**Kick-off: pillar-jib vacuum sheet lifter**

Small sheet-metal job shops load their laser cutters by hand or wait for the hall crane. They need a floor-standing jib with a suction frame, so that one person can carry steel sheet from the stack to the cutter. They buy through cutter dealers, whose fitters install it with a forklift. We plan 150 a year.

**Load.** 300 kg. Steel sheet from 2000 × 1000 mm to 3000 × 1500 mm, 2 to 8 mm thick, often oily. One sheet every ten minutes, two shifts.

**Movement**
- Sheet centre anywhere from 1.1 to 2.4 m from the slewing axis, over at least 240°.
- Pick up from 100 mm bearers; set down at 900 mm.
- Lifting speed 100 mm/s at full load.
- The sheet turns about the vertical without limit.
- Horizontal movement is by hand, with a steady push of at most 150 N. The load must stay where it is left.
- Everything that travels along the jib weighs under 100 kg empty.

**Site.** Indoors, 5 to 40 °C, with cutting dust. Clear height is 3.7 m. The foot must fit a 700 mm square on a 200 mm concrete slab. Plant air arrives at 0.6 to 0.8 MPa in 12 mm tube. Customers won't lay a new electrical circuit.

**Safety.** Follow EN 13155: suction must hold at least twice the payload. If air or suction fails, the sheet must not fall, the operator must hear a warning, and it must be possible to set the sheet down without supply. A hanging sheet must not be released by mistake.

**Our shop.** We are a general machinery builder with welding, painting, machining, sheet-metal work and assembly. Our regular suppliers cover castings, forgings, extrusions, plastics, rubber, springs, gears, heat treatment, plating, hydraulics, pneumatics and electrical equipment.

**Design reasoning**

## What hangs on the jib

I allow 68 kg for the lifted frame and 13 kg for trolley, hanger and rod, both estimates. The lift carries (300 + 68) × 9.81 = 3.61 kN and the trolley 381 × 9.81 = 3.74 kN. I place the outer stop at 2,660 mm, beyond the 2.4 m asked, and size everything there.

## Lifting without electricity

| Choice | At the brief's limits | Verdict |
|---|---|---|
| Electric chain hoist and vacuum pump | Needs a new circuit | Out |
| Vacuum tube lifter | 3.61 kN at 50 kPa needs a 303 mm tube and a blower | Out |
| Air cylinder, 80 mm bore | 3,610 / 4,536 mm² = 0.80 MPa | Too small at 0.6 MPa |
| Air cylinder, 100 mm bore | 3,610 / 7,363 mm² = 0.49 MPa | Chosen |
| Air cylinder, 125 mm bore | Pulls 9.4 kN at 0.8 MPa if the frame snags | Needlessly strong and heavy |

The 25 mm rod points up and stays at one height; the barrel moves with the frame. Valves, controls and the lifting port then travel together, and one supply coil does the stretching. With the barrel on top, the lifting, pilot and load-sensing lines would have to stretch too.

The 1,000 mm stroke sets the boom's height. With the cup lips at 1,000 mm, 1,422 mm of frame and cylinder, 35 mm of rod and 403 mm of swivels put the boom's underside at 2,860 mm.

## A boom that keeps dust off its wheels

| Boom | Result at 2,660 mm | Verdict |
|---|---|---|
| 70 × 105 × 4 mm slotted track, no tie | 320 MPa at the root, 61 mm sag | Too weak |
| IPE 160 cantilever | 12 mm sag, 43 kg | Sound, but its running flanges are open to dust and the hoses need their own rail |
| Same track with a tie at 2,050 mm | 3.74 kN × 610 mm / 30,000 mm³ = 76 MPa | Chosen |

The track encloses four 94 mm wheels, so the trolley can't drop out. How far each wheel's 935 N stresses its 4 mm lip has to be worked out. Hose carriers share its 22 mm slot.

The tie pulls 10.1 kN·m / 0.30 m = 34 kN. That is 61 MPa in its 48.3 × 4 mm tube and 96 MPa in the M24 stud. A turnbuckle sets the boom.

## Pillar and slewing pivot

The pivot stands 200 mm from the pillar's axis, so its bearings need only a 40 mm bore. The price is a slew of 270° instead of a full circle. Two 32008 taper roller bearings sit 421 mm apart: 10.5 kN·m / 0.421 m = 25 kN each, against a static rating of about 70 kN. The shaft sees 25 kN × 34.5 mm / 6,283 mm³ = 137 MPa, hence 42CrMo4.

The pillar is a 168 × 11 mm tube: 11.4 kN·m / 200,000 mm³ = 57 MPa. Stiffness is the harder matter. Pillar bending alone lowers the payload by 0.0066 rad × 2,860 mm = 19 mm. A 16 mm wall would save only 5 mm for 56 kg more steel, so I accept the sag and hold the trolley by friction.

## Keeping the load where it is left

I estimate 32 mm of total sag and 1.4% of tilt under payload. The turnbuckle sets the empty boom 0.4% up, which leaves 1.0%, or 37 N on the loaded trolley. Two sprung laminate pads press on the track's roof with 73 N each and drag with about 44 N.

| Axis | Needs | Has |
|---|---|---|
| Lift | 3.61 kN | 4.42 kN at 0.6 MPa, before line loss and friction |
| Travel, uphill | 44 + 16 + 37 = 97 N | Operator, 150 N |
| Slew | About 60 N·m, or 55 N at 1.1 m | Operator |
| Yaw | Under 5 N·m, estimated | Operator; 51103 thrust bearing |

At this pace hand movement is enough, so there are no motors or reducers. If the frame snags at 0.8 MPa, the rod pulls 5.9 kN. The stresses above then rise about 1.6 times and stay below yield. The rod end is rated at 28.5 kN.

## Gripping oily sheet

Eight 140 mm cups act at about 126 mm once their lips draw in: 8 × 12,470 mm² × 0.06 MPa = 5.99 kN, or 2.03 times the payload. The two halves of the beam are separate vacuum reservoirs. One feeds the four outer cups, the other the four inner. Either set surrounds the load's centre and holds 2.99 kN alone, only 1.02 times the payload, so this is to be tested too. With only four cups, losing a circuit would leave two, on which a sheet can rock.

Arms slide on the beam and cup holders on the arms. At the widest setting, cup centres span 1,976 × 620 mm. Each cup floats 30 mm and tilts 12° on a ball.

## When air or suction fails

- Check valves keep the vacuum, and a load-holding valve closes the cylinder.
- Full lifting pressure passes only with both circuits at −60 kPa. Below that, 0.15 MPa still lifts the frame and a 45 kg sheet, silently. The no-load regulator must be set between 0.09 MPa for the frame and 0.13 MPa with the lightest sheet.
- Trapped cylinder air blows a whistle from 0.17 MPa. That equals 128 kg, or a sheet of 60 kg. A full load then sinks at up to 8 mm/s.
- A button lowers the load without supply.
- Release is shut above 0.05 MPa in the cylinder, equal to 38 kg. The frame alone weighs 68 kg, so it has to rest on the sheet before it lets go. A limit of 0.1 MPa, or 75 kg, would lie too near the 99 kg of the frame with the lightest sheet, as friction can carry part of that.

## Making 150 a year

| Pieces | Material | Process and what it asks |
|---|---|---|
| Floor plate, flange, brackets, ribs | S235 | Laser-cut; brackets bored loose, then aligned on a stepped bar for welding |
| Pillar, tie and beam tubes | S355 | Sawn from stock sizes |
| Track halves | S355 | Laser-cut strip, two folds each; spacer bar in the slot during welding |
| Post | S355 | Turned; bearing seats finished after welding |
| Shaft, axles, wheels, yoke, clevis | 42CrMo4 | Turned, milled where needed |
| Hanger link | 42CrMo4 | Milled |
| Trolley plate | S355 | Laser-cut, drilled in one jig |
| Arms, saddles, holders | S235 | Sawn square tube, 2 mm play for sliding |
| Control box, handle arm | S235 | Laser-cut, folded |
| Stems, ball caps | 11SMnPb30 | Turned |
| Cup plates, end cap, vacuum block | 6061-T6 | Turned, milled, or sawn and drilled |
| Drag pads; hose carriers | Phenolic laminate; acetal | Turned; cut from 20 mm sheet |
| Cup seals | Nitrile | Moulded; 1,200 a year justify a mould |

Cylinder, valves, ejector, gauges, bearings, shaft seals, turnbuckle and fittings are bought.

## Air lines that don't wind up

A 12 mm hose climbs the pillar, passes under the pivot and hangs from three carriers. It ends at a ring around a drilled spindle above the piston rod. The ring stands still while the spindle turns, so the frame can turn without limit. A coil then follows the stroke.

## Assembly and service

1. Anchor the floor plate and bolt on the pillar.
2. Put the post between its brackets, drop in the shaft and set the bearing play with two nuts below. The shaft needs about 3.9 m of height to enter; under a lower roof, do this before step 1, with the pillar lying down.
3. Bolt on the track, pin the tie and set the slope.
4. Slide in the inner stop, carriers and trolley; close the track with the end cap.
5. Hang the swivels and cylinder, bolt on the frame, then pipe and test.

The end cap comes off for trolley service. One screw releases each cup's disc and seal. A nipple greases the pivot.

## Check against the brief

| Target | Verdict |
|---|---|
| 300 kg | To be tested at 0.6 MPa: the weight alone needs 0.49 MPa, about 0.54 MPa is left after estimated line loss, and friction may take the rest |
| 100 mm/s loaded | Missed by estimate, 80 to 100 mm/s: the coil and the lift line must go up one tube size to cut the line loss. Sixteen turns of 12 mm tube and 112 mm of ends close to 304 mm, but the top of the stroke leaves 283 mm, so a new winding and its place have to be worked out, with the lift line's valves and fittings |
| Sheet sizes | Met by cup settings; about 9 mm droop at the ends of 2 mm sheet; corners to be tested |
| 1.1 to 2.4 m, 240° | Met: trolley travel 0.55 to 2.66 m, slew 270°; near the pillar, the sheet must lie across the boom |
| 100 to 900 mm | Met: floor to about 968 mm loaded |
| Unlimited turning | Missed near the pillar: the largest sheet's corners reach 1.68 m, so it turns fully only from 1.56 m out at mid-slew and 1.90 m at the slew's ends. Buyers must be asked whether they can turn it out there |
| Push under 150 N | To be tested; estimate 97 N along the boom, and 141 N when the boom turns too, against the slew's friction pad |
| Load stays put | Missed in the slew, which has no brake and relies on a plumb pillar; along the boom, 44 N against 37 N is to be tested, as a pillar 0.3% out of plumb adds 11 N, which only the wheels' 16 N of rolling drag can cover. A sprung friction pad on the post must hold the slew. If it takes 30 N of the push at 1.1 m, it holds on a pillar up to 30 × 1.1 / 10,500 = 0.3% out of plumb; the push up that tilt is then √((97 + 8)² + (55 + 30 + 9)²) = 141 N, as the trolley can need its 97 N at the same time. The pad then drags on the post with 33 N·m / 0.041 m = 805 N, which takes 2.7 kN of spring at the trolley pads' friction of 0.3; how to hold it without play and keep the upper seal's grease off it has to be worked out |
| Under 100 kg travelling | Met by estimate, 81 kg, which leaves 19 kg for the damper, the whistle's tank and the wider tubes |
| 3.7 m height, 700 mm foot | Met: 3,311 mm and 620 mm |
| Slab | Anchors to be tested; 11.4 kN·m / 0.57 m / 2 = 10 kN each, or 16 kN if the frame snags; their hold in 200 mm of concrete has to be worked out |
| 12 mm air tube, no electrical circuit | Met: 12 mm inlet, and every control works by air |
| Twice the payload | To be tested: 2.03 times by calculation, which rests on the estimated 126 mm. The frame's own strength to EN 13155 has to be worked out |
| No fall, lowering without supply | To be tested, with vacuum holding time |
| Audible warning | Missed below about 60 kg: such a sheet stays up silently. An air tank behind its own check valve must feed the whistle instead of the cylinder, but only between grip and release, or it would blow whenever the frame is empty; its volume and the valve that arms it have to be worked out |
| No mistaken release | To be tested with the lightest sheet: its 31 kg and the frame make 0.13 MPa against the limit of 0.05 MPa, so friction would have to carry 99 − 38 = 61 kg before a hanging sheet could be released |
| Duty, dust, temperature, fitting by dealers | To be tested; for about 96 sheets a day, fatigue of the welds and the tie's thread has to be worked out |
| 150 a year | Not shown yet: the processes suit it, but the shop's hours for each lifter have to be worked out |

Weak spots are the soft pillar, the thin pressure margin at 0.6 MPa and the frame's jump if a sheet is torn off. The jump can strike the operator, so a hydraulic damper beside the cylinder must slow it, biting only above lifting speed; its size has to be worked out, as its drag and weight eat into the pressure margin of 0.54 − 0.49 = 0.05 MPa. A 125% load test needs 0.59 MPa in the cylinder, so the supply must be above 0.6 MPa that day.

The model below still lacks five changes. It can't go to the shop without the damper, the whistle's tank, the slew's friction pad, the no-load regulator's new setting and the wider tubes.

design.py (build123d, millimetres) builds the pieces and their assembly, and ends with product, the parts list, where each made piece names the folder of its shop programs. Its other words: bodies: what moves as one, the first standing still; joins: how the copies of a body hold; joints: a tree, each at 0 in the pose drawn; stops: copies that meet at the end of a range; couples: gears, screws, belts and cables; springs: their two ends; cables: drawn only; order: each copy with the way it comes from, and how far; show: about six seconds of the product at work; stands: false if it is held, hung or bolted down; mounted: what a wall, door or bench holds; carries: the load of its use; yearly: how many are made in a year; spec: the ratings, loads, sizes and flows of such a product; drives: what moves each axis; tools: tool points with their payload. Part 1 of 4:

FILE: design.py
"""Pillar-jib vacuum sheet lifter: slewing track, trolley, air cylinder and a frame of eight suction cups."""
import math
from collections import namedtuple
from functools import cache

from build123d import *


# ---- Pose
BOOM_HEADING = 216  # the middle of the slew is 180
SLEW_HALF = 135
RADIUS, RADIUS_MIN, RADIUS_MAX = 2500, 550, 2660

# ---- Pillar
FLOOR_W, FLOOR_T, ANCHOR_PITCH = 620, 20, 520
FLANGE_D, FLANGE_T, FOOT_PCD, FOOT_BOLTS = 400, 20, 340, 8
RIB_T, RIB_H, RIB_REACH, RIB_NOSE = 10, 100, 180, 10
PILLAR_D, PILLAR_H = 168, 3300
PILLAR_WALL, FLANGE_BORE = 11, 130  # the tube stands on the flange
PILLAR_BORE = 170  # the lower bracket slips over a tube that may be 1 % over size, and bears on the boom's side
PIVOT_OFF = 200
LOWER_Z, LOWER_T, LOWER_R, LOWER_NOSE = 2795, 20, 100, 50
TOP_T, TOP_R, TOP_NOSE = 15, 90, 45
GUSSET_W, GUSSET_H = 84, 100
STOP_T, STOP_R0, STOP_R1 = 15, 45, 88  # slew stop, welded along its outer arc
REGULATOR_Z, REGULATOR_OUT, BRACKET_T = 1400, 41, 3  # behind the pillar
CLIP_ZS, CLIP_OFF, CLIP_R = (1700, 2130, 2560), 14, 7.4
FLANGE_TOP = FLOOR_T + FLANGE_T
TOP_Z = PILLAR_H - TOP_T
PILLAR_L = TOP_Z - FLANGE_TOP
LOWER_TOP = LOWER_Z + LOWER_T

# ---- Slew pivot
POST_D, POST_GAP = 82, 4
POST_WALL = 10
TAPER_BORE, TAPER_OD, TAPER_W, TAPER_CUP_W = 40, 68, 19, 14.5  # taper roller bearing 32008
SEAL_D, SEAL_OD, SEAL_W = 50, 72, 8  # shaft seal
SEAL_DEPTH, SEAT_DEPTH = 8.5, 30
SEAL_NOSE_D, SEAL_NOSE_L = 46.4, 5  # the shaft's lead-in for the upper seal's lip
SHAFT_PLAY, BEARING_GRIP = 0.04, 0.02
LOWER_HOLE, TOP_HOLE = TAPER_BORE + 0.2, SEAL_D + 0.2  # the brackets are welded on with a stepped bar through both
SHAFT_THREAD, SHAFT_PITCH, SHAFT_TAIL, SHAFT_HEAD, SHAFT_FLAT = 30, 2, 39, 10, 18
KEEPER_T, KEEPER_W, KEEPER_L, KEEPER_PITCH = 6, 36, 70, 40
POST_Z = LOWER_TOP + POST_GAP
POST_L = TOP_Z - POST_GAP - POST_Z
SPACER_L = POST_GAP + SEAT_DEPTH - TAPER_W
SHAFT_Z = LOWER_Z - SHAFT_TAIL
SHAFT_L = PILLAR_H + SHAFT_HEAD - SHAFT_Z
SHAFT_STEP, SHAFT_SHOULDER = SHAFT_TAIL + 3, TOP_Z - SPACER_L - SHAFT_Z
SHAFT_SEAT = SHAFT_SHOULDER - TAPER_W
KEEPER_X = SHAFT_FLAT + KEEPER_W / 2 + 0.2

# ---- Boom; x runs out from the pivot
TRACK_W, TRACK_H, TRACK_T, TRACK_BEND = 70, 105, 4, 4
TRACK_SLOT = 22  # set by a spacer bar in the welding jig; rollers and wheels have 3 to spare
TRACK_Z, BOOM_L = 2860, 2800
MOUNT_X, MOUNT_T, ROOT_T = 52, 12, 10
MOUNT_W, MOUNT_Z, MOUNT_H = 130, 2832, 144
MOUNT_BOLTS = [(y, z) for y in (-50, 50) for z in (14, 128)]
TAB_W, TAB_H = 50, 15  # meets the slew stop
SADDLE_T, SADDLE_W, SADDLE_BACK, SADDLE_ZS = 10, 96, 18, (2880, 2945)
CAP_T, CAP_OVER = 8, 2
STOP_W, STOP_H, STOP_L, STOP_SCREW_Y = 52, 45, 30, 16  # the trolley's stops inside the track
TIE_D, TIE_WALL = 48.3, 4
TIE_OUT, TIE_IN = (2050, 2994), (76, 3213)  # its two pins
TIE_PIN, TIE_THREAD, TIE_COLLAR = 24, 24, 10
TIE_SPIGOT, EYE_SPIGOT_L, PLUG_SPIGOT_L = 40, 25, 30
EYE_T, EYE_NOSE, EYE_L, EYE_FLAT = 27, 28, 72, 58
LUG_T, LUG_GAP, LUG_L, LUG_R = 15, 28, 110, 24  # the lugs stand on the track's roof, just inboard of its webs
POST_LUG_T, POST_LUG_R, POST_LUG_UP, POST_LUG_DOWN = 20, 27, 38, 55
BUCKLE_AT, BUCKLE_L, PLUG_AT = 100, 210, 415  # along the tie from the post's pin
CARRIER_XS, CARRIER_PARKED = (160, 652, 1375), (130, 250, 380)
CARRIER_T, CARRIER_W, CARRIER_HEAD, CARRIER_PLAY, CARRIER_DROP, CARRIER_R = 20, 48, 10, 0.5, 24, 16
CARRIER_NECK = TRACK_SLOT - 2 * CARRIER_PLAY  # pared at assembly if the welded slot is narrower
FESTOON_D = 12
TRACK_X = MOUNT_X + MOUNT_T + ROOT_T
TRACK_L = BOOM_L - TRACK_X
TRACK_TOP = TRACK_Z + TRACK_H
ROOF_Z = TRACK_TOP - TRACK_T
TIE_L = math.dist(TIE_OUT, TIE_IN)
TIE_TUBE_L = TIE_L - PLUG_AT - TIE_COLLAR - EYE_L

# ---- Trolley and hanger
TROLLEY_T, TROLLEY_L, TROLLEY_LOW, TROLLEY_TOP = 12, 190, 7, 92  # heights from the track's underside
NECK_W, NECK_DROP, HANG_DROP = 94, 40, 22
WHEEL_D, WHEEL_W, WHEEL_Y, WHEEL_X, WHEEL_LIP = 94, 15.5, 10.5, 52, 1.5
BALL_BORE, BALL_OD, BALL_W = 12, 32, 10  # ball bearing 6201
AXLE_D, AXLE_L, AXLE_SEAT, AXLE_GRIP, AXLE_COLLAR, ROLLER_X = 12.01, 50, 16, 0.04, 18, 75
PAD_X, PAD_D, PAD_T, PAD_EDGE, PAD_HOLE, PAD_STEM_D, PAD_STEM_L = 15, 20, 6, 2, 8, 7.8, 16  # two drag pads press on the track's roof
DRAG_D, DRAG_WIRE, DRAG_COILS, DRAG_L, DRAG_PRELOAD = 7.6, 1.3, 12, 26, 7.5  # 73 N each, 44 N of drag in all
BUFFER_D, BUFFER_H, BUFFER_Z = 20, 15, 78
LINK_W, LINK_PINS, LINK_END, LINK_SLOT, LINK_SLOT_DEPTH = 30, 44, 15, 13, 41
HANGER_PIN, ROD_PIN, PIN_PLAY = 12, 16, 0.2
HANGER_HOLE, ROD_END_SWING = 13, 4  # the link hangs loose on its pins
YOKE_D, YOKE_AF, YOKE_L, YOKE_PIN_Z, YOKE_FLOOR, YOKE_SLOT, WAIST_D = 56, 50, 78, 62, 20, 31, 36
YOKE_CONE, YOKE_EDGE, YOKE_FLAT, CLEVIS_CONE, CLEVIS_EDGE, CLEVIS_FLAT = 16, 8, 15, 14, 6, 19
THRUST_BORE, THRUST_OD, THRUST_H, THRUST_Z = 17, 30, 9, 11  # thrust ball bearing 51103
CLEVIS_D, CLEVIS_AF, CLEVIS_L, CLEVIS_PIN_Z, CLEVIS_SLOT, CLEVIS_SLOT_DEPTH = 50, 42, 58, 16, 21.5, 41
SHANK_THREAD, SHANK_THREAD_L, SWIVEL_GAP, SPANNER_D = 16, 23, 1, 34
CASTLE_H, CASTLE_HEX, LOCK_PIN_D, LOCK_PIN_L, LOCK_PIN_UP, LOCK_PIN_TURN = 19, 13, 4, 24, 15.5, 30  # castle nut DIN 935 and its pin
ROD_END_L, ROD_END_THREAD_L, ROD_NUT_H = 64, 28, 8  # rod end M16, ISO 12240-4 series K
AXLE_Z = TRACK_T + WHEEL_D / 2
BEARING_Y = WHEEL_Y + WHEEL_LIP
PAD_Z = TRACK_H - TRACK_T - PAD_T
DRAG_Z = PAD_Z - PAD_STEM_L - DRAG_L
INNER_STOP_X = RADIUS_MIN - TROLLEY_L / 2 - BUFFER_H - STOP_L
HANG_Z = TRACK_Z - HANG_DROP
SWAY_Z = HANG_Z - LINK_PINS
YOKE_Z = SWAY_Z - YOKE_PIN_Z
CLEVIS_Z = YOKE_Z - SWIVEL_GAP - CLEVIS_L
SHANK_TOP = CLEVIS_L + SWIVEL_GAP + THRUST_Z + THRUST_H
ROD_END_Z = CLEVIS_Z + CLEVIS_PIN_Z

# ---- Lift cylinder, 100 x 1000 with ISO 228 G1/2 ports; air lifts, and the load sinks by its weight
BORE, STROKE, ROD_D = 100, 1000, 25
CYL_W, CYL_CAP_H, CYL_CORNER, CYL_PITCH, CYL_THREAD_L = 112, 37, 12, 84, 16
BARREL_D, LOBE_D, SENSOR_RIB_W, SENSOR_SLOT_W, SENSOR_SLOT_DEPTH = 107, 22, 16, 5, 3
COLLAR_D, COLLAR_H, ROD_OUT, ROD_THREAD, ROD_PITCH, ROD_THREAD_L, PISTON_NUT_H = 47, 28, 35, 20, 1.5, 40, 10
PISTON_H = 40

# ---- Air swivel between rod end and piston rod: the festoon's ring stands still while the frame turns
SPINDLE_AF, SPINDLE_STUD_L, SPINDLE_WASHER_T = 30, 35, 3
JOURNAL_D, JOURNAL_PLAY, JOURNAL_WAIST, JOURNAL_WAIST_L = 25, 0.08, 20, 10
SWIVEL_RING, SWIVEL_CORD, SWIVEL_GROOVE_W, SWIVEL_RING_IN = 21.5, 2, 3, 5.5  # two greased O-rings, squeezed 12 % so that they turn lightly
SPINDLE_THREAD_L, SPINDLE_SOCKET_L, SPINDLE_PLUG_L, OUTLET_DOWN = 36, 42, 10, 12
AIR_RING_D, AIR_RING_H, AIR_RING_FLOAT = 50, 36, 0.3
LEAD_IN_D, LEAD_IN_L, RELIEF_L = 26.6, 2, 14  # no O-ring meets a sharp edge in the ring
NIPPLE_L, COIL_R, COIL_TURNS, COIL_FOOT_Z = 70, 20, 16, 1400

# ---- Suction frame
CENTRE_Z, BEAM_L, TUBE_W = 372, 2000, 50
BEAM_WALL, ARM_WALL, SLEEVE_WALL = 4, 2.5, 4  # the sleeves are 2 wider inside than the tubes
SLEEVE_W, CENTRE_L, BEAM_CAP_T = 60, 360, 3
BEAM_GAP = 30  # between the beam's halves, inside the sleeve
ARM_L, ARM_XS, ARM_SADDLE_L, PLUG_HEAD = 750, (-785, -315, 315, 785), 70, 5
HOLDER_Y, HOLDER_L, BOSS_W, BOSS_H, BOSS_Z = 140, 60, 36, 32, 292
SEAT_W, SEAT_T, SEAT_BLOCK_W, CYL_PLATE_T = 120, 20, 116, 12
SEAT_DOWEL_X, SEAT_SINK_D, SEAT_SINK = 40, 18, 11
KING_TUBE_D, KING_TUBE_WALL, KING_WASHER_T = 24, 3.5, 3.4
BEAM_INLET_X, BEAM_OUTLET_XS = 40, (105, 145)  # ports in the beam's rear face, clear of the arms' way
ARM_STOP_XS, HOLDER_STOP_Y, STOP_HEAD_D, RIVET_NUT_HOLE, RIVET_NUT_HEAD = (550, 980), 345, 10, 9, 0.6  # stop screws behind the beam and under the arms
SLEEVE_PLAY = (SLEEVE_W - 2 * SLEEVE_WALL - TUBE_W) / 2
BEAM_HALF_L = (BEAM_L - BEAM_GAP) / 2 - 2 * BEAM_CAP_T
SLEEVE_Z = CENTRE_Z - SLEEVE_PLAY  # centre sleeve and saddles lie on the beam's top
ARM_Z = SLEEVE_Z - (SLEEVE_W + TUBE_W) / 2
HOLDER_Z = ARM_Z - SLEEVE_PLAY
STEM_OFF = (SLEEVE_W + BOSS_W) / 2
SEAT_Z = SLEEVE_Z + SLEEVE_W / 2
SEAT_BLOCK_Z = SEAT_Z + SEAT_T
CYL_PLATE_Z = SEAT_BLOCK_Z + SEAT_T
CYL_Z = CYL_PLATE_Z + CYL_PLATE_T
BARREL_L = STROKE + PISTON_H
BARREL_Z = CYL_Z + CYL_CAP_H
CYL_TOP = BARREL_Z + BARREL_L + CYL_CAP_H
CYL_XY = [(x * CYL_PITCH / 2, y * CYL_PITCH / 2) for x in (-1, 1) for y in (-1, 1)]

# ---- Cups
CUP_Z, CUP_D, CUP_H, CUP_TOP_D = 145, 140, 32, 96
CUP_FLOOR, CUP_RIBS, CUP_RIB_H, CUP_RIB_R, CUP_RIB_L, CUP_RIB_W = 11, 8, 8, 30, 24, 6
CUP_DISC_D, CUP_DISC_T, CUP_BOSS_D, CUP_BEAD_D, CUP_BEAD_H, CUP_HOLE_D, CUP_STRETCH = 116, 5, 20, 84, 1, 6, 2
CUP_PLATE_D, CUP_PLATE_T, CUP_PLATE_Z, CUP_PORT_R = 90, 16, 16, 34
ADAPTOR_H = 18  # its swivel nut takes the valve, which has no room to be turned
SOCKET_THREAD, SOCKET_PITCH, SOCKET_H, STEM_BALL_D, STEM_BALL_Z = 30, 1.5, 15, 24, 30  # ball joint
BALL_CAP_D, BALL_CAP_AF, BALL_CAP_H, BALL_CAP_MOUTH, BALL_CAP_CONE, BALL_CAP_FLAT = 36, 32, 25, 17, 35, 7
STEM_D, STEM_TOP_D, STEM_NECK, STEM_NECK_R, STEM_THREAD_L, STEM_PLAY = 16, 12, 17, 2, 22, 0.08
FLOAT, CUP_TILT, STEM_BUSH_D, STEM_BUSH_FLANGE = 30, 12, 18, 3
SPRING_D, SPRING_WIRE, SPRING_COILS, SPRING_PRELOAD = 22.4, 2.2, 10, 12
CUP_PLATE_TOP = CUP_Z + CUP_PLATE_Z + CUP_PLATE_T
CUP_BOSS_H = CUP_PLATE_Z - CUP_FLOOR
BALL_Z = CUP_Z + CUP_PLATE_Z + STEM_BALL_Z
SPRING_Z = CUP_PLATE_TOP + BALL_CAP_H
SPRING_L = BOSS_Z - STEM_BUSH_FLANGE - SPRING_Z
STEM_SHOULDER = BOSS_Z - STEM_BUSH_FLANGE - FLOAT - BALL_Z
STEM_TOP = BOSS_Z + BOSS_H + STEM_THREAD_L - 2 - BALL_Z

# ---- Heights along the rod; at the bottom of the stroke the cups' lips reach the floor
LIFT = [-CUP_Z, STROKE - CUP_Z]
ROD_SHOULDER_Z = CYL_TOP + LIFT[1] + ROD_OUT
ROD_L = ROD_OUT + CYL_CAP_H + STROKE
SPINDLE_Z = ROD_SHOULDER_Z + PISTON_NUT_H
JOURNAL_TOP = ROD_END_Z - ROD_END_L - ROD_NUT_H - SPINDLE_WASHER_T - SPINDLE_Z
JOURNAL_Z = JOURNAL_TOP - AIR_RING_H - AIR_RING_FLOAT
SPINDLE_L = JOURNAL_TOP + SPINDLE_STUD_L

# ---- Handle and controls
HANDLE_TOP, HANDLE_T, HANDLE_DEEP, HANDLE_ROOT_W, HANDLE_END_W = 394, 3, 48, 350, 160
BOX_W, BOX_Y, BOX_L, BOX_H, BOX_T, BOX_FLAT, BOX_SLOPE = 300, 560, 180, 88, 2, 50, 25
WINDOW_W, WINDOW_H, WINDOW_Z = 148, 28, 366  # the hoses enter the box here
COVER_FLANGE, COVER_SCREW_X, COVER_SCREW_Z = 24, 115, 14
PANEL_AT, LEVER_X, GAUGE_XS, GAUGE_D, LEVER_NECK, LEVER_SWING = 45, 92, (-45, 0, 45), 40, 22, 15
BAR_D, BAR_WALL, BAR_L, BAR_Y, BAR_Z, GRIP_D, GRIP_L = 22, 2, 556, 700, 324, 30, 125
BUTTON_X, BUTTON_NECK, BUTTON_STROKE = 131, 16, 3  # lowers the load without air
GROMMET_XY, GROMMET_HOLE = ((-75, 92), (0, 92), (72, 92)), 20
BLOCK_L, BLOCK_W, BLOCK_H, BLOCK_Y = 120, 60, 26, 290  # vacuum block under the handle
GALLERY_Y, CIRCUIT_X, CHECK_X, CHECK_D, CHECK_L, BLOCK_SCREW_X = 12, 40, 14, 10, 16, 24
# Valves and splitters under the handle: place, body, how far down the sockets lie, screws, and x: tube of the front and rear sockets
Unit = namedtuple("Unit", "at body down screw_x front rear")
AIR_SPLITTER = Unit((0, 465), (82, 22, 17), 8.5, 16, {-32: 10, 32: 4}, {-32: 8, 0: 6, 32: 8})
UP_SPLITTER = Unit((94, 335), (36, 20, 17), 8.5, 12, {-9: 8, 9: 8}, {0: 8})
LOAD_SPLITTER = Unit((0, 175), (40, 16, 17), 8.5, 12, {-12: 4, 0: 4, 12: 4}, {0: 4})
LIFT_INTERLOCK = Unit((94, 175), (72, 24, 36), 25, 24, {-28: 4, -9: 8}, {-28: 4, 16: 8})
RELEASE_INTERLOCK = Unit((-82, 175), (48, 24, 36), 25, 16, {14: 4}, {-10: 8, 10: 8})
UNITS = (AIR_SPLITTER, UP_SPLITTER, LOAD_SPLITTER, LIFT_INTERLOCK, RELEASE_INTERLOCK)
NO_LOAD_X, WHISTLE_X = -9, 16  # tapped ports of the lift interlock
HANDLE_Y = SLEEVE_W / 2
HANDLE_UNDER = HANDLE_TOP - HANDLE_T
HANDLE_L = BOX_Y - HANDLE_Y - 1.1  # its slanted flanges reach the box
BOX_Z = HANDLE_TOP - BOX_H
BLOCK_Z = HANDLE_UNDER - BLOCK_H / 2

# ---- Threads: major diameter, pitch, tap drill
M5, M6, M8, M10, M12, M16 = (5, 0.8, 4.2), (6, 1, 5), (8, 1.25, 6.8), (10, 1.5, 8.5), (12, 1.75, 10.2), (16, 2, 14)
G18, G14, G38, G12 = (9.73, 0.907, 8.8), (13.16, 1.337, 11.8), (16.66, 1.337, 15.25), (20.96, 1.814, 19)  # ISO 228 pipe threads
FITTING_H, ELBOW_H, ELBOW_REACH, ELBOW_AF = 21, 15.5, 23.5, 16  # push-in fittings

UP, DOWN = (Align.CENTER, Align.CENTER, Align.MIN), (Align.CENTER, Align.CENTER, Align.MAX)
X, Y, Z, NX, NY, NZ = (1, 0, 0), (0, 1, 0), (0, 0, 1), (-1, 0, 0), (0, -1, 0), (0, 0, -1)
CUT = Mode.SUBTRACT


# ======== Features that many pieces use

def sin(degrees):
    return math.sin(math.radians(degrees))


def cos(degrees):
    return math.cos(math.radians(degrees))


def tan(degrees):
    return math.tan(math.radians(degrees))


def at(point, z_way=Z, x_way=None):
    """A place whose z axis points along z_way."""
    return Plane(origin=point, x_dir=x_way, z_dir=z_way).location


def disc(d, z0, z1, mode=Mode.ADD):
    with Locations((0, 0, z0)):
        Cylinder(d / 2, z1 - z0, align=UP, mode=mode)


def peg(d, point, way, length, mode=Mode.ADD):
    with Locations(at(point, way)):
        Cylinder(d / 2, length, align=UP, mode=mode)


def half_section(points):
    """(radius, z) points as a face to revolve about z."""
    with BuildSketch(Plane.XZ) as section:
        Polygon(*points, align=None)
    return section.sketch


def hexagon(af, z0, z1):
    with BuildSketch(Plane.XY.offset(z0)) as outline:
        RegularPolygon(af / 2, 6, major_radius=False)
    extrude(outline.sketch, amount=z1 - z0, dir=Z)


def rims(part, d, *zs):
    """The circular edges of that diameter at those heights."""
    return [e for e in part.edges().filter_by(GeomType.CIRCLE) if abs(2 * e.radius - d) < 0.005 and any(abs(e.arc_center.Z - z) < 0.005 for z in zs)]


def drilled(point, along, d, depth, **more):
    return {"at": list(point), "along": list(along), "d": d, "depth": depth, **more}


def tapped(point, along, thread, deep, depth=None):
    """A tapped hole; with no depth for its drill, it runs through a wall of thickness deep."""
    d, pitch, drill = thread
    return drilled(point, along, drill, depth or deep + 3 * pitch, tap=d, pitch=pitch, tap_depth=deep if depth else deep + 2 * pitch)


def reamed(point, along, d, depth):
    return drilled(point, along, round(d - 0.3, 1), depth + 3, ream=d, countersink=d + 1)


def drill(holes):
    for h in holes:
        d = h.get("ream", h["d"])
        with Locations(at(h["at"], h["along"])):
            Cylinder(d / 2, h["depth"], align=UP, mode=CUT)
            if "tap" in h:
                Cylinder(h["tap"] / 2, h["tap_depth"], align=UP, mode=CUT)
            if "countersink" in h:
                Cone(h["countersink"] / 2, d / 2, (h["countersink"] - d) / 2, align=UP, mode=CUT)
            with Locations((0, 0, h["depth"])):
                Cone(h["d"] / 2, 0, 0.3 * h["d"], align=UP, mode=CUT)


def teardrop(r0, r1, apart):
    """A circle r0 at the origin and a circle r1 at (apart, 0), with their tangents."""
    c = (r0 - r1) / apart
    s = math.sqrt(1 - c * c)
    with BuildSketch() as outline:
        with BuildLine():
            ThreePointArc((r0 * c, r0 * s), (-r0, 0), (r0 * c, -r0 * s))
            Line((r0 * c, -r0 * s), (apart + r1 * c, -r1 * s))
            ThreePointArc((apart + r1 * c, -r1 * s), (apart + r1, 0), (apart + r1 * c, r1 * s))
            Line((apart + r1 * c, r1 * s), (r0 * c, r0 * s))
        make_face()
    return outline.sketch


def lug(foot0, foot1, r):
    """A lug round the origin that stands on the line from foot0 to foot1, anticlockwise."""
    touch = [Vector(r, 0).rotate(Axis.Z, math.degrees(math.atan2(p[1], p[0]) + way * math.acos(r / math.hypot(*p)))) for p, way in ((foot0, -1), (foot1, 1))]
    with BuildSketch() as outline:
        with BuildLine():
            Polyline(touch[0], foot0, foot1, touch[1])
            RadiusArc(touch[1], touch[0], -r)
        make_face()
    return outline.sketch


def folded(points, t, r):
    """The section, in y and z, of sheet that lies to the left of the points; every bend has an inside radius r."""
    right = [Vector(*p) for p in points]
    across = [Vector(-(b - a).Y, (b - a).X).normalized() for a, b in zip(right, right[1:])]
    left = [p + (m + n) * (t / (1 + m.dot(n))) for p, m, n in zip(right, [across[0], *across], [*across, across[-1]])]
    turns_left = [m.cross(n).Z > 0 for m, n in zip(across, across[1:])]
    with BuildSketch(Plane.YZ) as section:
        with BuildLine():
            FilletPolyline(*right, radius=[r + t if turn else r for turn in turns_left])
            FilletPolyline(*left, radius=[r if turn else r + t for turn in turns_left])
            Line(right[0], left[0])
            Line(right[-1], left[-1])
        make_face()
    return section.sketch


def square_tube(w, wall, length, corner):
    """Square tube along x, centred on the origin."""
    with BuildSketch(Plane.YZ) as section:
        RectangleRounded(w, w, corner)
        RectangleRounded(w - 2 * wall, w - 2 * wall, corner - wall, mode=CUT)
    extrude(section.sketch, amount=length / 2, both=True)


def ring(outside, bore, length):
    with BuildPart() as p:
        disc(outside, 0, length)
        disc(bore, 0, length, CUT)
    return p.part


def circle_of(d, count, start=0):
    return [(d / 2 * cos(start + 360 * k / count), d / 2 * sin(start + 360 * k / count)) for k in range(count)]


# ======== Pillar

FOOT_XY = circle_of(FOOT_PCD, FOOT_BOLTS, 180 / FOOT_BOLTS)
ANCHOR_XY = [(x * ANCHOR_PITCH / 2, y * ANCHOR_PITCH / 2) for x in (-1, 1) for y in (-1, 1)]
FLOOR_HOLES = [tapped((x, y, FLOOR_T), NZ, M16, FLOOR_T) for x, y in FOOT_XY]
REGULATOR_SCREW_ZS = (55, 80)  # above the regulator's ports
PILLAR_HOLES = [tapped((0, PILLAR_D / 2, REGULATOR_Z + z - FLANGE_TOP), NY, M6, PILLAR_WALL) for z in REGULATOR_SCREW_ZS] + [tapped((0, PILLAR_D / 2, z - FLANGE_TOP), NY, M5, PILLAR_WALL) for z in CLIP_ZS]
KEEPER_XY = [(KEEPER_X + 4, y * KEEPER_PITCH / 2) for y in (-1, 1)]
TOP_HOLES = [tapped((x, y, TOP_T), NZ, M8, TOP_T) for x, y in KEEPER_XY]
JIG_HOLE_XY = [(85, y) for y in (-45, 45)]  # hold the lower bracket for boring
JIG_HOLES = [drilled((x, y, LOWER_T), NZ, 6.6, LOWER_T + 2) for x, y in JIG_HOLE_XY]
REGULATOR_BRACKET = [(0, 95), (0, 20), (REGULATOR_OUT + 28, 20)]


def make_floor_plate():
    with BuildPart() as p:
        with BuildSketch():
            RectangleRounded(FLOOR_W, FLOOR_W, 10)
            with Locations(*ANCHOR_XY):
                Circle(11, mode=CUT)
        extrude(amount=FLOOR_T)
        drill(FLOOR_HOLES)
    return p.part


def make_foot_flange():
    with BuildPart() as p:
        with BuildSketch():
            Circle(FLANGE_D / 2)
            Circle(FLANGE_BORE / 2, mode=CUT)
            with Locations(*FOOT_XY):
                Circle(9, mode=CUT)
        extrude(amount=FLANGE_T)
    return p.part


def gusset(w, h):
    """A triangular rib with blunt tips, its corner cut back for the weld that it crosses."""
    with BuildPart() as p:
        with BuildSketch():
            Polygon((RIB_NOSE, 0), (w, 0), (w, RIB_NOSE), (RIB_NOSE, h), (0, h), (0, RIB_NOSE), align=None)
        extrude(amount=RIB_T)
    return p.part


def make_foot_rib():
    return gusset(RIB_REACH - PILLAR_D / 2, RIB_H)


def make_bracket_gusset():
    return gusset(GUSSET_W, GUSSET_H)


def make_pillar_tube():
    with BuildPart() as p:
        disc(PILLAR_D, 0, PILLAR_L)
        disc(PILLAR_D - 2 * PILLAR_WALL, 0, PILLAR_L, CUT)
        drill(PILLAR_HOLES)
    return p.part


def make_lower_bracket():
    with BuildPart() as p:
        extrude(teardrop(LOWER_NOSE, LOWER_R, PIVOT_OFF), amount=LOWER_T, dir=Z)
        peg(PILLAR_BORE, (PIVOT_OFF + (PILLAR_BORE - PILLAR_D) / 2, 0, 0), Z, LOWER_T, CUT)
        disc(LOWER_HOLE, 0, LOWER_T, CUT)
        drill(JIG_HOLES)
        chamfer(rims(p, LOWER_HOLE, LOWER_T), 1)
    return p.part


def make_top_bracket():
    with BuildPart() as p:
        extrude(teardrop(TOP_NOSE, TOP_R, PIVOT_OFF), amount=TOP_T, dir=Z)
        disc(TOP_HOLE, 0, TOP_T, CUT)
        chamfer(rims(p, TOP_HOLE, TOP_T), 1)
        drill(TOP_HOLES)
    return p.part


def make_slew_stop():
    """A ring sector; the post's tab lies flat on either flank at the ends of the slew."""
    spare = 180 - SLEW_HALF
    tip = TAB_W / 2 / sin(spare)
    with BuildPart() as p:
        with BuildSketch():
            Circle(STOP_R1)
            Circle(STOP_R0, mode=CUT)
            Polygon((tip, 0), (tip + STOP_R1, -STOP_R1 * tan(spare)), (tip + STOP_R1, STOP_R1 * tan(spare)), align=None, mode=Mode.INTERSECT)
        extrude(amount=STOP_T)
    return p.part


def make_pivot_shaft():
    with BuildPart() as p:
        disc(SHAFT_THREAD, 0, SHAFT_STEP - 5)
        disc(SHAFT_THREAD - 3, SHAFT_STEP - 5, SHAFT_STEP)
        disc(TAPER_BORE - SHAFT_PLAY, SHAFT_STEP, SHAFT_SHOULDER)
        disc(TAPER_BORE + BEARING_GRIP, SHAFT_SEAT, SHAFT_SHOULDER)  # the lower cone slides, so that the nuts can set the play
        with Locations((0, 0, SHAFT_SHOULDER)):
            Cone(SEAL_NOSE_D / 2, (SEAL_D - SHAFT_PLAY) / 2, SEAL_NOSE_L, align=UP)
        disc(SEAL_D - SHAFT_PLAY, SHAFT_SHOULDER + SEAL_NOSE_L, SHAFT_L)
        chamfer(rims(p, SHAFT_THREAD, 0), 1.5)
        chamfer(rims(p, TAPER_BORE - SHAFT_PLAY, SHAFT_STEP) + rims(p, SEAL_D - SHAFT_PLAY, SHAFT_L), 1)
        with Locations((SHAFT_FLAT, 0, SHAFT_L - SHAFT_HEAD - 1)):  # the keeper's flat
            Box(SEAL_D, SEAL_D, SEAL_D, align=(Align.MIN, Align.CENTER, Align.MIN), mode=CUT)
    return p.part


def make_keeper():
    with BuildPart() as p:
        with BuildSketch():
            with Locations((KEEPER_X, 0)):
                RectangleRounded(KEEPER_W, KEEPER_L, 4)
            with Locations(*KEEPER_XY):
                Circle(4.5, mode=CUT)
        extrude(amount=KEEPER_T)
    return p.part


def make_thrust_spacer():
    with BuildPart() as p:
        disc(SEAL_D, 0, SPACER_L)
        disc(TAPER_BORE + 0.1, 0, SPACER_L, CUT)
        chamfer(rims(p, SEAL_D, SPACER_L) + rims(p, TAPER_BORE + 0.1, SPACER_L), 0.8)
    return p.part


def make_regulator_bracket():
    with BuildPart() as p:
        extrude(folded(REGULATOR_BRACKET, BRACKET_T, BRACKET_T), amount=28, both=True)
        peg(37, (0, REGULATOR_OUT, 20), Z, BRACKET_T, CUT)
        for z in REGULATOR_SCREW_ZS:
            peg(6.6, (0, 0, z), Y, BRACKET_T, CUT)
    return p.part


# ======== Boom

POST_HOLES = [tapped((0, -POST_D / 2, POST_L / 2), Y, M6, POST_WALL)]
MOUNT_HOLES = [tapped((y, z, MOUNT_T), NZ, M10, MOUNT_T) for y, z in MOUNT_BOLTS]
STOP_SCREW_XS = (INNER_STOP_X + STOP_L / 2, BOOM_L - STOP_L / 2)
TRACK_SECTION = {1: [(TRACK_SLOT / 2, 0), (TRACK_W / 2, 0), (TRACK_W / 2, TRACK_H), (0, TRACK_H)], -1: [(0, TRACK_H), (-TRACK_W / 2, TRACK_H), (-TRACK_W / 2, 0), (-TRACK_SLOT / 2, 0)]}
TRACK_HOLES = {side: [drilled((x - TRACK_X, side * STOP_SCREW_Y, TRACK_H), NZ, 9, 2 * TRACK_T) for x in STOP_SCREW_XS] for side in (1, -1)}
INNER_STOP_HOLES = [tapped((STOP_L / 2, side * STOP_SCREW_Y, 0), NZ, M8, 19, 24) for side in (1, -1)]
END_CAP_HOLES = [tapped((side * STOP_SCREW_Y, TRACK_H / 2 - TRACK_T, STOP_L / 2), NY, M8, 19, 24) for side in (1, -1)]
BOOM_LUG_HOLES = [reamed((0, 0, LUG_T), NZ, TIE_PIN + PIN_PLAY, LUG_T)]
POST_LUG_HOLES = [reamed((0, 0, POST_LUG_T), NZ, TIE_PIN + PIN_PLAY, POST_LUG_T)]
TIE_EYE_HOLES = [reamed((0, EYE_T / 2, 0), NY, TIE_PIN + PIN_PLAY, EYE_T)]
CARRIER_HOLES = [drilled((0, -CARRIER_DROP, CARRIER_T), NZ, FESTOON_D, CARRIER_T + 2)]


def make_post():
    bore = POST_D - 2 * POST_WALL
    with BuildPart() as p:
        disc(POST_D, 0, POST_L)
        disc(bore, 0, POST_L, CUT)
        for d, depth in ((TAPER_OD - BEARING_GRIP, SEAT_DEPTH), (SEAL_OD, SEAL_DEPTH)):
            disc(d, 0, depth, CUT)
            disc(d, POST_L - depth, POST_L, CUT)
        chamfer(rims(p, SEAL_OD, 0, POST_L) + rims(p, TAPER_OD - BEARING_GRIP, SEAL_DEPTH, POST_L - SEAL_DEPTH), 0.6)
        drill(POST_HOLES)
    return p.part


def make_post_saddle():
    with BuildPart() as p:
        with BuildSketch():
            with Locations((MOUNT_X, 0)):
                Rectangle(MOUNT_X - SADDLE_BACK, SADDLE_W, align=(Align.MAX, Align.CENTER))
            Circle(POST_D / 2 + 0.1, mode=CUT)
        extrude(amount=SADDLE_T)
    return p.part


def make_post_plate():
    with BuildPart() as p:
        with BuildSketch():
            RectangleRounded(MOUNT_W, MOUNT_H, 10, align=(Align.CENTER, Align.MIN))
            Rectangle(TAB_W, TAB_H, align=(Align.CENTER, Align.MAX))
        extrude(amount=MOUNT_T)
        drill(MOUNT_HOLES)
    return p.part


def make_root_plate():
    with BuildPart() as p:
        with BuildSketch():
            RectangleRounded(MOUNT_W, MOUNT_H, 10, align=(Align.CENTER, Align.MIN))
            with Locations(*MOUNT_BOLTS):
                Circle(5.5, mode=CUT)
        extrude(amount=ROOT_T)
    return p.part


def make_post_lug():
    root = POST_D / 2 - TIE_IN[0]
    with BuildPart() as p:
        extrude(lug((root, POST_LUG_UP), (root, -POST_LUG_DOWN), POST_LUG_R), amount=POST_LUG_T, dir=Z)
        drill(POST_LUG_HOLES)
    return p.part


def make_boom_lug():
    root = TRACK_TOP - TIE_OUT[1]
    with BuildPart() as p:
        extrude(lug((40 - LUG_L, root), (40, root), LUG_R), amount=LUG_T, dir=Z)
        drill(BOOM_LUG_HOLES)
    return p.part


def track_half(side):
    """Two folded channels, seam-welded along the top, make the closed track."""
    with BuildPart() as p:
        extrude(folded(TRACK_SECTION[side], TRACK_T, TRACK_BEND), amount=TRACK_L, dir=X)
        drill(TRACK_HOLES[side])
    return p.part


def make_track_left():
    return track_half(1)


def make_track_right():
    return track_half(-1)


def make_inner_stop():
    with BuildPart() as p:
        Box(STOP_L, STOP_W, STOP_H, align=(Align.MIN, Align.CENTER, Align.MAX))
        drill(INNER_STOP_HOLES)
    return p.part


def make_end_cap():
    with BuildPart() as p:
        with BuildSketch():
            RectangleRounded(TRACK_W + 2 * CAP_OVER, TRACK_H + 2 * CAP_OVER, 10)
        extrude(amount=-CAP_T)
        with BuildSketch():  # the buffer's stop, drawn up to the track's roof
            with Locations((0, TRACK_H / 2 - TRACK_T)):
                RectangleRounded(STOP_W, STOP_H, 3, align=(Align.CENTER, Align.MAX))
        extrude(amount=STOP_L)
        drill(END_CAP_HOLES)
    return p.part


def make_tie_tube():
    return ring(TIE_D, TIE_D - 2 * TIE_WALL, TIE_TUBE_L)


def make_tie_eye():
    with BuildPart() as p:
        disc(TIE_D, -EYE_NOSE, EYE_L)
        disc(TIE_SPIGOT, EYE_L, EYE_L + EYE_SPIGOT_L)
        chamfer(rims(p, TIE_D, -EYE_NOSE), 10)
        chamfer(rims(p, TIE_SPIGOT, EYE_L + EYE_SPIGOT_L), 1)
        with Locations(*[(0, side * (EYE_T + TIE_D) / 2, EYE_FLAT) for side in (1, -1)]):
            Box(TIE_D, TIE_D, EYE_FLAT + EYE_NOSE, align=DOWN, mode=CUT)
        drill(TIE_EYE_HOLES)
    return p.part


def make_tie_plug():
    with BuildPart() as p:
        disc(TIE_D, 0, TIE_COLLAR)
        disc(TIE_SPIGOT, TIE_COLLAR, TIE_COLLAR + PLUG_SPIGOT_L)
        chamfer(rims(p, TIE_SPIGOT, TIE_COLLAR + PLUG_SPIGOT_L), 1)
        disc(TIE_THREAD, 0, TIE_COLLAR + PLUG_SPIGOT_L, CUT)
    return p.part


def make_hose_carrier():
    """It slides on the track's lips, which lie between its head and shoulders; the hose swells tight in the eye."""
    with BuildPart() as p:
        with BuildSketch():
            with Locations((0, TRACK_T)):
                RectangleRounded(CARRIER_W, CARRIER_HEAD, 2, align=(Align.CENTER, Align.MIN))
                Rectangle(CARRIER_NECK, TRACK_T + CARRIER_DROP, align=(Align.CENTER, Align.MAX))
            with Locations((0, -CARRIER_PLAY)):
                Rectangle(2 * CARRIER_R, CARRIER_DROP - CARRIER_PLAY, align=(Align.CENTER, Align.MAX))
            with Locations((0, -CARRIER_DROP)):
                Circle(CARRIER_R)
        extrude(amount=CARRIER_T)
        drill(CARRIER_HOLES)
    return p.part


# ======== Trolley and hanger

TROLLEY_HOLES = [
    *[reamed((side * WHEEL_X, AXLE_Z, TROLLEY_T), NZ, AXLE_SEAT, TROLLEY_T) for side in (1, -1)],
    *[drilled((side * PAD_X, TROLLEY_TOP, TROLLEY_T / 2), NY, PAD_HOLE, TROLLEY_TOP - DRAG_Z, countersink=PAD_HOLE + 1) for side in (1, -1)],
    drilled((0, -HANG_DROP, TROLLEY_T), NZ, HANGER_HOLE, TROLLEY_T + 2, countersink=HANGER_HOLE + 1),
    *[tapped((side * TROLLEY_L / 2, BUFFER_Z, TROLLEY_T / 2), (-side, 0, 0), M6, 15, 19) for side in (1, -1)],
    *[tapped((side * ROLLER_X, TROLLEY_LOW, TROLLEY_T / 2), Y, M6, 11, 15) for side in (1, -1)],
]
LINK_HOLES = [reamed((0, LINK_W / 2, 0), NY, HANGER_PIN + PIN_PLAY, LINK_W), drilled((LINK_W / 2, 0, -LINK_PINS), NX, HANGER_HOLE, LINK_W + 2, countersink=HANGER_HOLE + 1)]
YOKE_HOLES = [reamed((YOKE_AF / 2, 0, YOKE_PIN_Z), NX, HANGER_PIN + PIN_PLAY, YOKE_AF)]
LOCK_PIN_WAY = Vector(cos(LOCK_PIN_TURN), sin(LOCK_PIN_TURN))
CLEVIS_HOLES = [reamed((CLEVIS_AF / 2, 0, CLEVIS_PIN_Z), NX, ROD_PIN + PIN_PLAY, CLEVIS_AF), drilled(LOCK_PIN_WAY * SHANK_THREAD / 2 + (0, 0, SHANK_TOP + LOCK_PIN_UP), -LOCK_PIN_WAY, LOCK_PIN_D, SHANK_THREAD + 2)]
AXLE_GROOVE = (11.5, 1.1)  # DIN 471, 12 x 1
WHEEL_GROOVE = (33.7, 1.3)  # DIN 472, 32 x 1.2


def make_trolley_plate():
    with BuildPart() as p:
        with BuildSketch() as outline:
            with Locations((0, TROLLEY_LOW)):
                RectangleRounded(TROLLEY_L, TROLLEY_TOP - TROLLEY_LOW, 3, align=(Align.CENTER, Align.MIN))
                Rectangle(NECK_W, TROLLEY_LOW + NECK_DROP, align=(Align.CENTER, Align.MAX))
            fillet(outline.vertices().group_by(Axis.Y)[0], 20)
            fillet([v for v in outline.vertices() if abs(abs(v.X) - NECK_W / 2) < 0.01 and abs(v.Y - TROLLEY_LOW) < 0.01], 6)
        extrude(amount=TROLLEY_T)
        drill(TROLLEY_HOLES)
    return p.part


def make_axle():
    """Pressed into the plate up to its collar; the bearings lie on its own shoulders, whatever the plate's thickness."""
    (root, wide), clip, seat = AXLE_GROOVE, BEARING_Y + BALL_W, AXLE_SEAT + AXLE_GRIP
    with BuildPart() as p:
        disc(root, -AXLE_L / 2, AXLE_L / 2)
        for z0, z1 in ((-AXLE_L / 2, -clip - wide), (-clip, clip), (clip + wide, AXLE_L / 2)):
            disc(AXLE_D, z0, z1)
        disc(seat, -BEARING_Y, TROLLEY_T / 2)
        disc(AXLE_COLLAR, TROLLEY_T / 2, BEARING_Y)
        chamfer(rims(p, AXLE_D, -AXLE_L / 2, AXLE_L / 2) + rims(p, seat, -BEARING_Y), 0.5)
    return p.part


def make_drag_pad():
    """Its drag keeps the loaded trolley from rolling down the boom's sag."""
    with BuildPart() as p:
        disc(PAD_D, 0, PAD_T)
        disc(PAD_STEM_D, -PAD_STEM_L, 0)
        chamfer(rims(p, PAD_D, PAD_T), PAD_EDGE)
        chamfer(rims(p, PAD_STEM_D, -PAD_STEM_L), 0.3)
    return p.part


def make_drag_spring():
    return ring(DRAG_D, DRAG_D - 2 * DRAG_WIRE, DRAG_L)


def make_wheel():
    with BuildPart() as p:
        disc(WHEEL_D, 0, WHEEL_W)
        disc(BALL_OD - 4, 0, WHEEL_LIP, CUT)
        disc(BALL_OD - BEARING_GRIP, WHEEL_LIP, WHEEL_W, CUT)
        disc(WHEEL_GROOVE[0], WHEEL_LIP + BALL_W, WHEEL_LIP + BALL_W + WHEEL_GROOVE[1], CUT)
        chamfer(rims(p, WHEEL_D, 0, WHEEL_W), 1)
        chamfer(rims(p, BALL_OD - BEARING_GRIP, WHEEL_W), 0.5)
    return p.part


def make_hanger_link():
    """Two pins at right angles let the cylinder hang plumb."""
    with BuildPart() as p:
        with Locations((0, 0, LINK_END)):
            Box(LINK_W, LINK_W, LINK_PINS + 2 * LINK_END, align=DOWN)
            chamfer(p.faces().filter_by(Axis.Z).edges(), 2)
            Box(LINK_W, LINK_SLOT, LINK_SLOT_DEPTH, align=DOWN, mode=CUT)
        drill(LINK_HOLES)
    return p.part


def make_swivel_yoke():
    r, waist = YOKE_D / 2, WAIST_D / 2
    with BuildPart() as p:
        revolve(half_section([(0, 0), (waist, 0), (r, YOKE_CONE), (r, YOKE_L - YOKE_EDGE), (r - YOKE_EDGE, YOKE_L), (0, YOKE_L)]), Axis.Z)
        disc(THRUST_BORE + 0.2, 0, YOKE_L, CUT)
        disc(THRUST_OD - BEARING_GRIP, THRUST_Z, YOKE_L, CUT)
        disc(SPANNER_D, YOKE_FLOOR, YOKE_L, CUT)  # a socket reaches the castle nut
        with Locations((0, 0, YOKE_FLOOR)):
            Box(YOKE_SLOT, YOKE_D, YOKE_L, align=UP, mode=CUT)
        with Locations(*[(side * (YOKE_AF + YOKE_D) / 2, 0, YOKE_PIN_Z - YOKE_FLAT) for side in (1, -1)]):
            Box(YOKE_D, YOKE_D, YOKE_L, align=UP, mode=CUT)
        drill(YOKE_HOLES)
    return p.part


def make_swivel_clevis():
    r, waist, top = CLEVIS_D / 2, WAIST_D / 2, SHANK_TOP + SHANK_THREAD_L
    with BuildPart() as p:
        revolve(half_section([(0, 0), (r - CLEVIS_EDGE, 0), (r, CLEVIS_EDGE), (r, CLEVIS_L - CLEVIS_CONE), (waist, CLEVIS_L), (0, CLEVIS_L)]), Axis.Z)
        disc(THRUST_BORE, CLEVIS_L, SHANK_TOP - 0.5)
        disc(SHANK_THREAD - 2.8, SHANK_TOP - 0.5, SHANK_TOP + 2.5)
        disc(SHANK_THREAD, SHANK_TOP + 2.5, top)
        chamfer(rims(p, SHANK_THREAD, top), 1.3)
        Box(CLEVIS_SLOT, CLEVIS_D, CLEVIS_SLOT_DEPTH, align=UP, mode=CUT)
        with Locations(*[(side * (CLEVIS_AF + CLEVIS_D) / 2, 0, 0) for side in (1, -1)]):
            Box(CLEVIS_D, CLEVIS_D, CLEVIS_PIN_Z + CLEVIS_FLAT, align=UP, mode=CUT)
        drill(CLEVIS_HOLES)
    return p.part


# ======== Air swivel and coil

OUTLET_Z, INLET_Z = JOURNAL_Z - OUTLET_DOWN, JOURNAL_Z + AIR_RING_H / 2
SWIVEL_RING_ZS = (JOURNAL_Z + SWIVEL_RING_IN, JOURNAL_Z + AIR_RING_H - SWIVEL_RING_IN)
SPINDLE_GROOVES = [(JOURNAL_WAIST, INLET_Z, JOURNAL_WAIST_L), *[(SWIVEL_RING, z, SWIVEL_GROOVE_W) for z in SWIVEL_RING_ZS]]
SPINDLE_HOLES = [
    tapped((0, 0, 0), Z, (ROD_THREAD, ROD_PITCH, ROD_THREAD - ROD_PITCH), SPINDLE_THREAD_L, SPINDLE_SOCKET_L),
    tapped((0, 0, SPINDLE_SOCKET_L), Z, G14, SPINDLE_PLUG_L + 6, INLET_Z + 5 - SPINDLE_SOCKET_L),  # the gallery, plugged at its foot
    tapped((0, SPINDLE_AF / 2, OUTLET_Z), NY, G14, 9, 12),
    drilled((0, JOURNAL_WAIST / 2, INLET_Z), NY, 8, JOURNAL_WAIST / 2),
]
AIR_RING_BORE = [(LEAD_IN_D, 0), (JOURNAL_D, LEAD_IN_L), (JOURNAL_D, (AIR_RING_H - RELIEF_L) / 2 - LEAD_IN_L), (LEAD_IN_D, (AIR_RING_H - RELIEF_L) / 2)]
AIR_RING_BORE += [(d, AIR_RING_H - z) for d, z in AIR_RING_BORE[::-1]]
AIR_RING_HOLES = [tapped((AIR_RING_D / 2, 0, AIR_RING_H / 2), NX, G14, 10, 15)]
COIL_REACH = SPINDLE_AF / 2 + NIPPLE_L + ELBOW_H
COIL_AT = (-CYL_PITCH / 2, math.sqrt(COIL_REACH**2 - (CYL_PITCH / 2) ** 2))
COIL_BRACKET_W, UNION_D, COIL_TAIL_IN = 32, 20, 10
COIL_Z = COIL_FOOT_Z + BRACKET_T + FITTING_H - COIL_TAIL_IN
COIL_L = SPINDLE_Z + OUTLET_Z - ELBOW_REACH + COIL_TAIL_IN - COIL_Z
COIL_BRACKET = [(CYL_PITCH / 2 - 12, CYL_TOP - COIL_FOOT_Z), (CYL_W / 2 + BRACKET_T, CYL_TOP - COIL_FOOT_Z), (CYL_W / 2 + BRACKET_T, 0), (COIL_AT[1] + COIL_BRACKET_W / 2, 0)]


def make_air_spindle():
    """It hangs the piston rod on the rod end, and leads the air from the ring round its waist to the coil."""
    journal = JOURNAL_D - JOURNAL_PLAY
    with BuildPart() as p:
        hexagon(SPINDLE_AF, 0, JOURNAL_Z)
        disc(journal, JOURNAL_Z, JOURNAL_TOP)
        for root, z, wide in SPINDLE_GROOVES:
            disc(journal, z - wide / 2, z + wide / 2, CUT)
            disc(root, z - wide / 2, z + wide / 2)
        disc(M16[0], JOURNAL_TOP, SPINDLE_L)
        chamfer(rims(p, M16[0], SPINDLE_L), 1.3)
        chamfer(rims(p, journal, JOURNAL_TOP), 0.5)
        drill(SPINDLE_HOLES)
    return p.part


def make_air_ring():
    with BuildPart() as p:
        revolve(half_section([(AIR_RING_D / 2, AIR_RING_H), (AIR_RING_D / 2, 0), *[(d / 2, z) for d, z in AIR_RING_BORE]]), Axis.Z)
        chamfer(rims(p, AIR_RING_D, 0, AIR_RING_H), 1)
        drill(AIR_RING_HOLES)
    return p.part


def make_coil_bracket():
    """It hangs from a corner screw of the top cap, and leaves the coil room to close up."""
    with BuildPart() as p:
        extrude(folded(COIL_BRACKET, BRACKET_T, BRACKET_T), amount=COIL_BRACKET_W / 2, both=True)
        peg(UNION_D + 0.5, (0, COIL_AT[1], 0), Z, BRACKET_T, CUT)
        peg(10.5, (0, CYL_PITCH / 2, CYL_TOP - COIL_FOOT_Z), Z, BRACKET_T, CUT)
    return p.part


# ======== Suction frame

DOWEL_HOLES = [reamed((SEAT_DOWEL_X, 0, SEAT_T), NZ, 8, SEAT_T)]
SEAT_BLOCK_HOLES = [tapped((0, 0, 0), Z, M16, SEAT_T), drilled((SEAT_DOWEL_X, 0, 0), Z, 8.2, 10.5), *[drilled((x, y, 0), Z, 11, SEAT_T + 2) for x, y in CYL_XY]]
BEAM_MIDDLE = (BEAM_L + BEAM_GAP) / 4
BEAM_PORT_XS = (BEAM_INLET_X, *BEAM_OUTLET_XS)
BEAM_HOLES = [*[tapped((x - BEAM_MIDDLE, TUBE_W / 2, 0), NY, G14, BEAM_WALL) for x in BEAM_PORT_XS], *[drilled((x - BEAM_MIDDLE, TUBE_W / 2, 0), NY, RIVET_NUT_HOLE, 2 * BEAM_WALL) for x in ARM_STOP_XS]]
CENTRE_HOLES = [drilled((0, 0, SLEEVE_W / 2), NZ, KING_TUBE_D + 0.1, SLEEVE_W + 2), *[drilled((side * x, SLEEVE_W / 2, SLEEVE_PLAY), NY, 24, 8) for side in (1, -1) for x in BEAM_PORT_XS]]
ARM_SADDLE_HOLES = [tapped((0, 0, -SLEEVE_W / 2), Z, M8, SLEEVE_WALL), *[drilled((0, side * SLEEVE_W / 2, SLEEVE_PLAY), (0, -side, 0), 9, 2 * SLEEVE_WALL) for side in (1, -1)]]
ARM_HOLES = [tapped((0, 0, -TUBE_W / 2), Z, M8, TUBE_W)]  # tapped in one with the saddle: 9 of thread
ARM_HOLES += [drilled((side * HOLDER_STOP_Y, 0, -TUBE_W / 2), Z, RIVET_NUT_HOLE, 2 * ARM_WALL) for side in (1, -1)]
HOLDER_HOLES = [drilled((0, 0, -SLEEVE_W / 2), Z, 9, 2 * SLEEVE_WALL)]
BOSS_HOLES = [reamed((0, 0, BOSS_H), NZ, STEM_BUSH_D, BOSS_H)]
BEAM_CORNER, ARM_CORNER, SLEEVE_CORNER = 8, 5, 8

def tube_piece(w, wall, length, corner, holes):
    with BuildPart() as p:
        square_tube(w, wall, length, corner)
        drill(holes)
    return p.part


def make_beam_half():
    """Each half is capped airtight at both ends; one is the reservoir of the four outer cups, the other of the four inner."""
    return tube_piece(TUBE_W, BEAM_WALL, BEAM_HALF_L, BEAM_CORNER, BEAM_HOLES)


def make_centre_sleeve():
    return tube_piece(SLEEVE_W, SLEEVE_WALL, CENTRE_L, SLEEVE_CORNER, CENTRE_HOLES)


def make_arm_saddle():
    return tube_piece(SLEEVE_W, SLEEVE_WALL, ARM_SADDLE_L, SLEEVE_CORNER, ARM_SADDLE_HOLES)


def make_cross_arm():
    return tube_piece(TUBE_W, ARM_WALL, ARM_L - 2 * PLUG_HEAD, ARM_CORNER, ARM_HOLES)


def make_holder_sleeve():
    return tube_piece(SLEEVE_W, SLEEVE_WALL, HOLDER_L, SLEEVE_CORNER, HOLDER_HOLES)


def make_king_tube():
    """The king bolt clamps through it, not across the sleeve's hollow."""
    return ring(KING_TUBE_D, KING_TUBE_D - 2 * KING_TUBE_WALL, SLEEVE_W)


def make_beam_cap():
    with BuildPart() as p:
        with BuildSketch():
            RectangleRounded(TUBE_W - 3, TUBE_W - 3, BEAM_CORNER - 1.5)
        extrude(amount=BEAM_CAP_T)
    return p.part


def make_stem_boss():
    with BuildPart() as p:
        Box(BOSS_W, BOSS_W, BOSS_H, align=UP)
        drill(BOSS_HOLES)
    return p.part


def make_seat_plate():
    with BuildPart() as p:
        with BuildSketch():
            RectangleRounded(SEAT_W, SEAT_W, 6)
            Circle(8.75, mode=CUT)
        extrude(amount=SEAT_T)
        drill(DOWEL_HOLES)
    return p.part


def make_seat_block():
    with BuildPart() as p:
        with BuildSketch():
            RectangleRounded(SEAT_BLOCK_W, SEAT_BLOCK_W, 6)
        extrude(amount=SEAT_T)
        with Locations(*CYL_XY):
            disc(SEAT_SINK_D, 0, SEAT_SINK, CUT)
        drill(SEAT_BLOCK_HOLES)
    return p.part


def make_cylinder_plate():
    with BuildPart() as p:
        with BuildSketch():
            RectangleRounded(SEAT_BLOCK_W, SEAT_BLOCK_W, 6)
            with Locations(*CYL_XY):
                Circle(6, mode=CUT)
        extrude(amount=CYL_PLATE_T)
    return p.part


# ======== Cups

CUP_PLATE_HOLES = [tapped((CUP_PORT_R, 0, CUP_PLATE_T), NZ, G14, 9, 11), drilled((CUP_PORT_R, 0, CUP_PLATE_T), NZ, CUP_HOLE_D, CUP_PLATE_T + 2), tapped((0, 0, -CUP_BOSS_H), Z, M5, 9, 11)]
CUP_DISC_HOLES = [drilled((0, 0, 0), Z, 5.5, CUP_DISC_T + 2, countersink=11.2)]
SOCKET_D = STEM_BALL_D + 0.2
SOCKET_APEX = STEM_BALL_Z - STEM_BALL_D / 2 / sin(59) - 0.1  # the ball lies in a drill's point
BALL_CAP_ROOM = SOCKET_H + 4
BALL_CAP_APEX = STEM_BALL_Z - CUP_PLATE_T + STEM_BALL_D / 2 / sin(BALL_CAP_CONE)
BALL_CAP_SEAT = [((BALL_CAP_APEX - BALL_CAP_ROOM) * tan(BALL_CAP_CONE), BALL_CAP_ROOM), (BALL_CAP_MOUTH / 2, BALL_CAP_APEX - BALL_CAP_MOUTH / 2 / tan(BALL_CAP_CONE)), (BALL_CAP_MOUTH / 2, BALL_CAP_H)]
NECK_START = math.sqrt((STEM_BALL_D / 2 + STEM_NECK_R) ** 2 - (STEM_TOP_D / 2 + STEM_NECK_R) ** 2)


def cup_ribs(play):
    with BuildSketch() as ribs:
        with PolarLocations(CUP_RIB_R, CUP_RIBS, 180 / CUP_RIBS):
            SlotOverall(CUP_RIB_L + play, CUP_RIB_W + play)
    return ribs.sketch
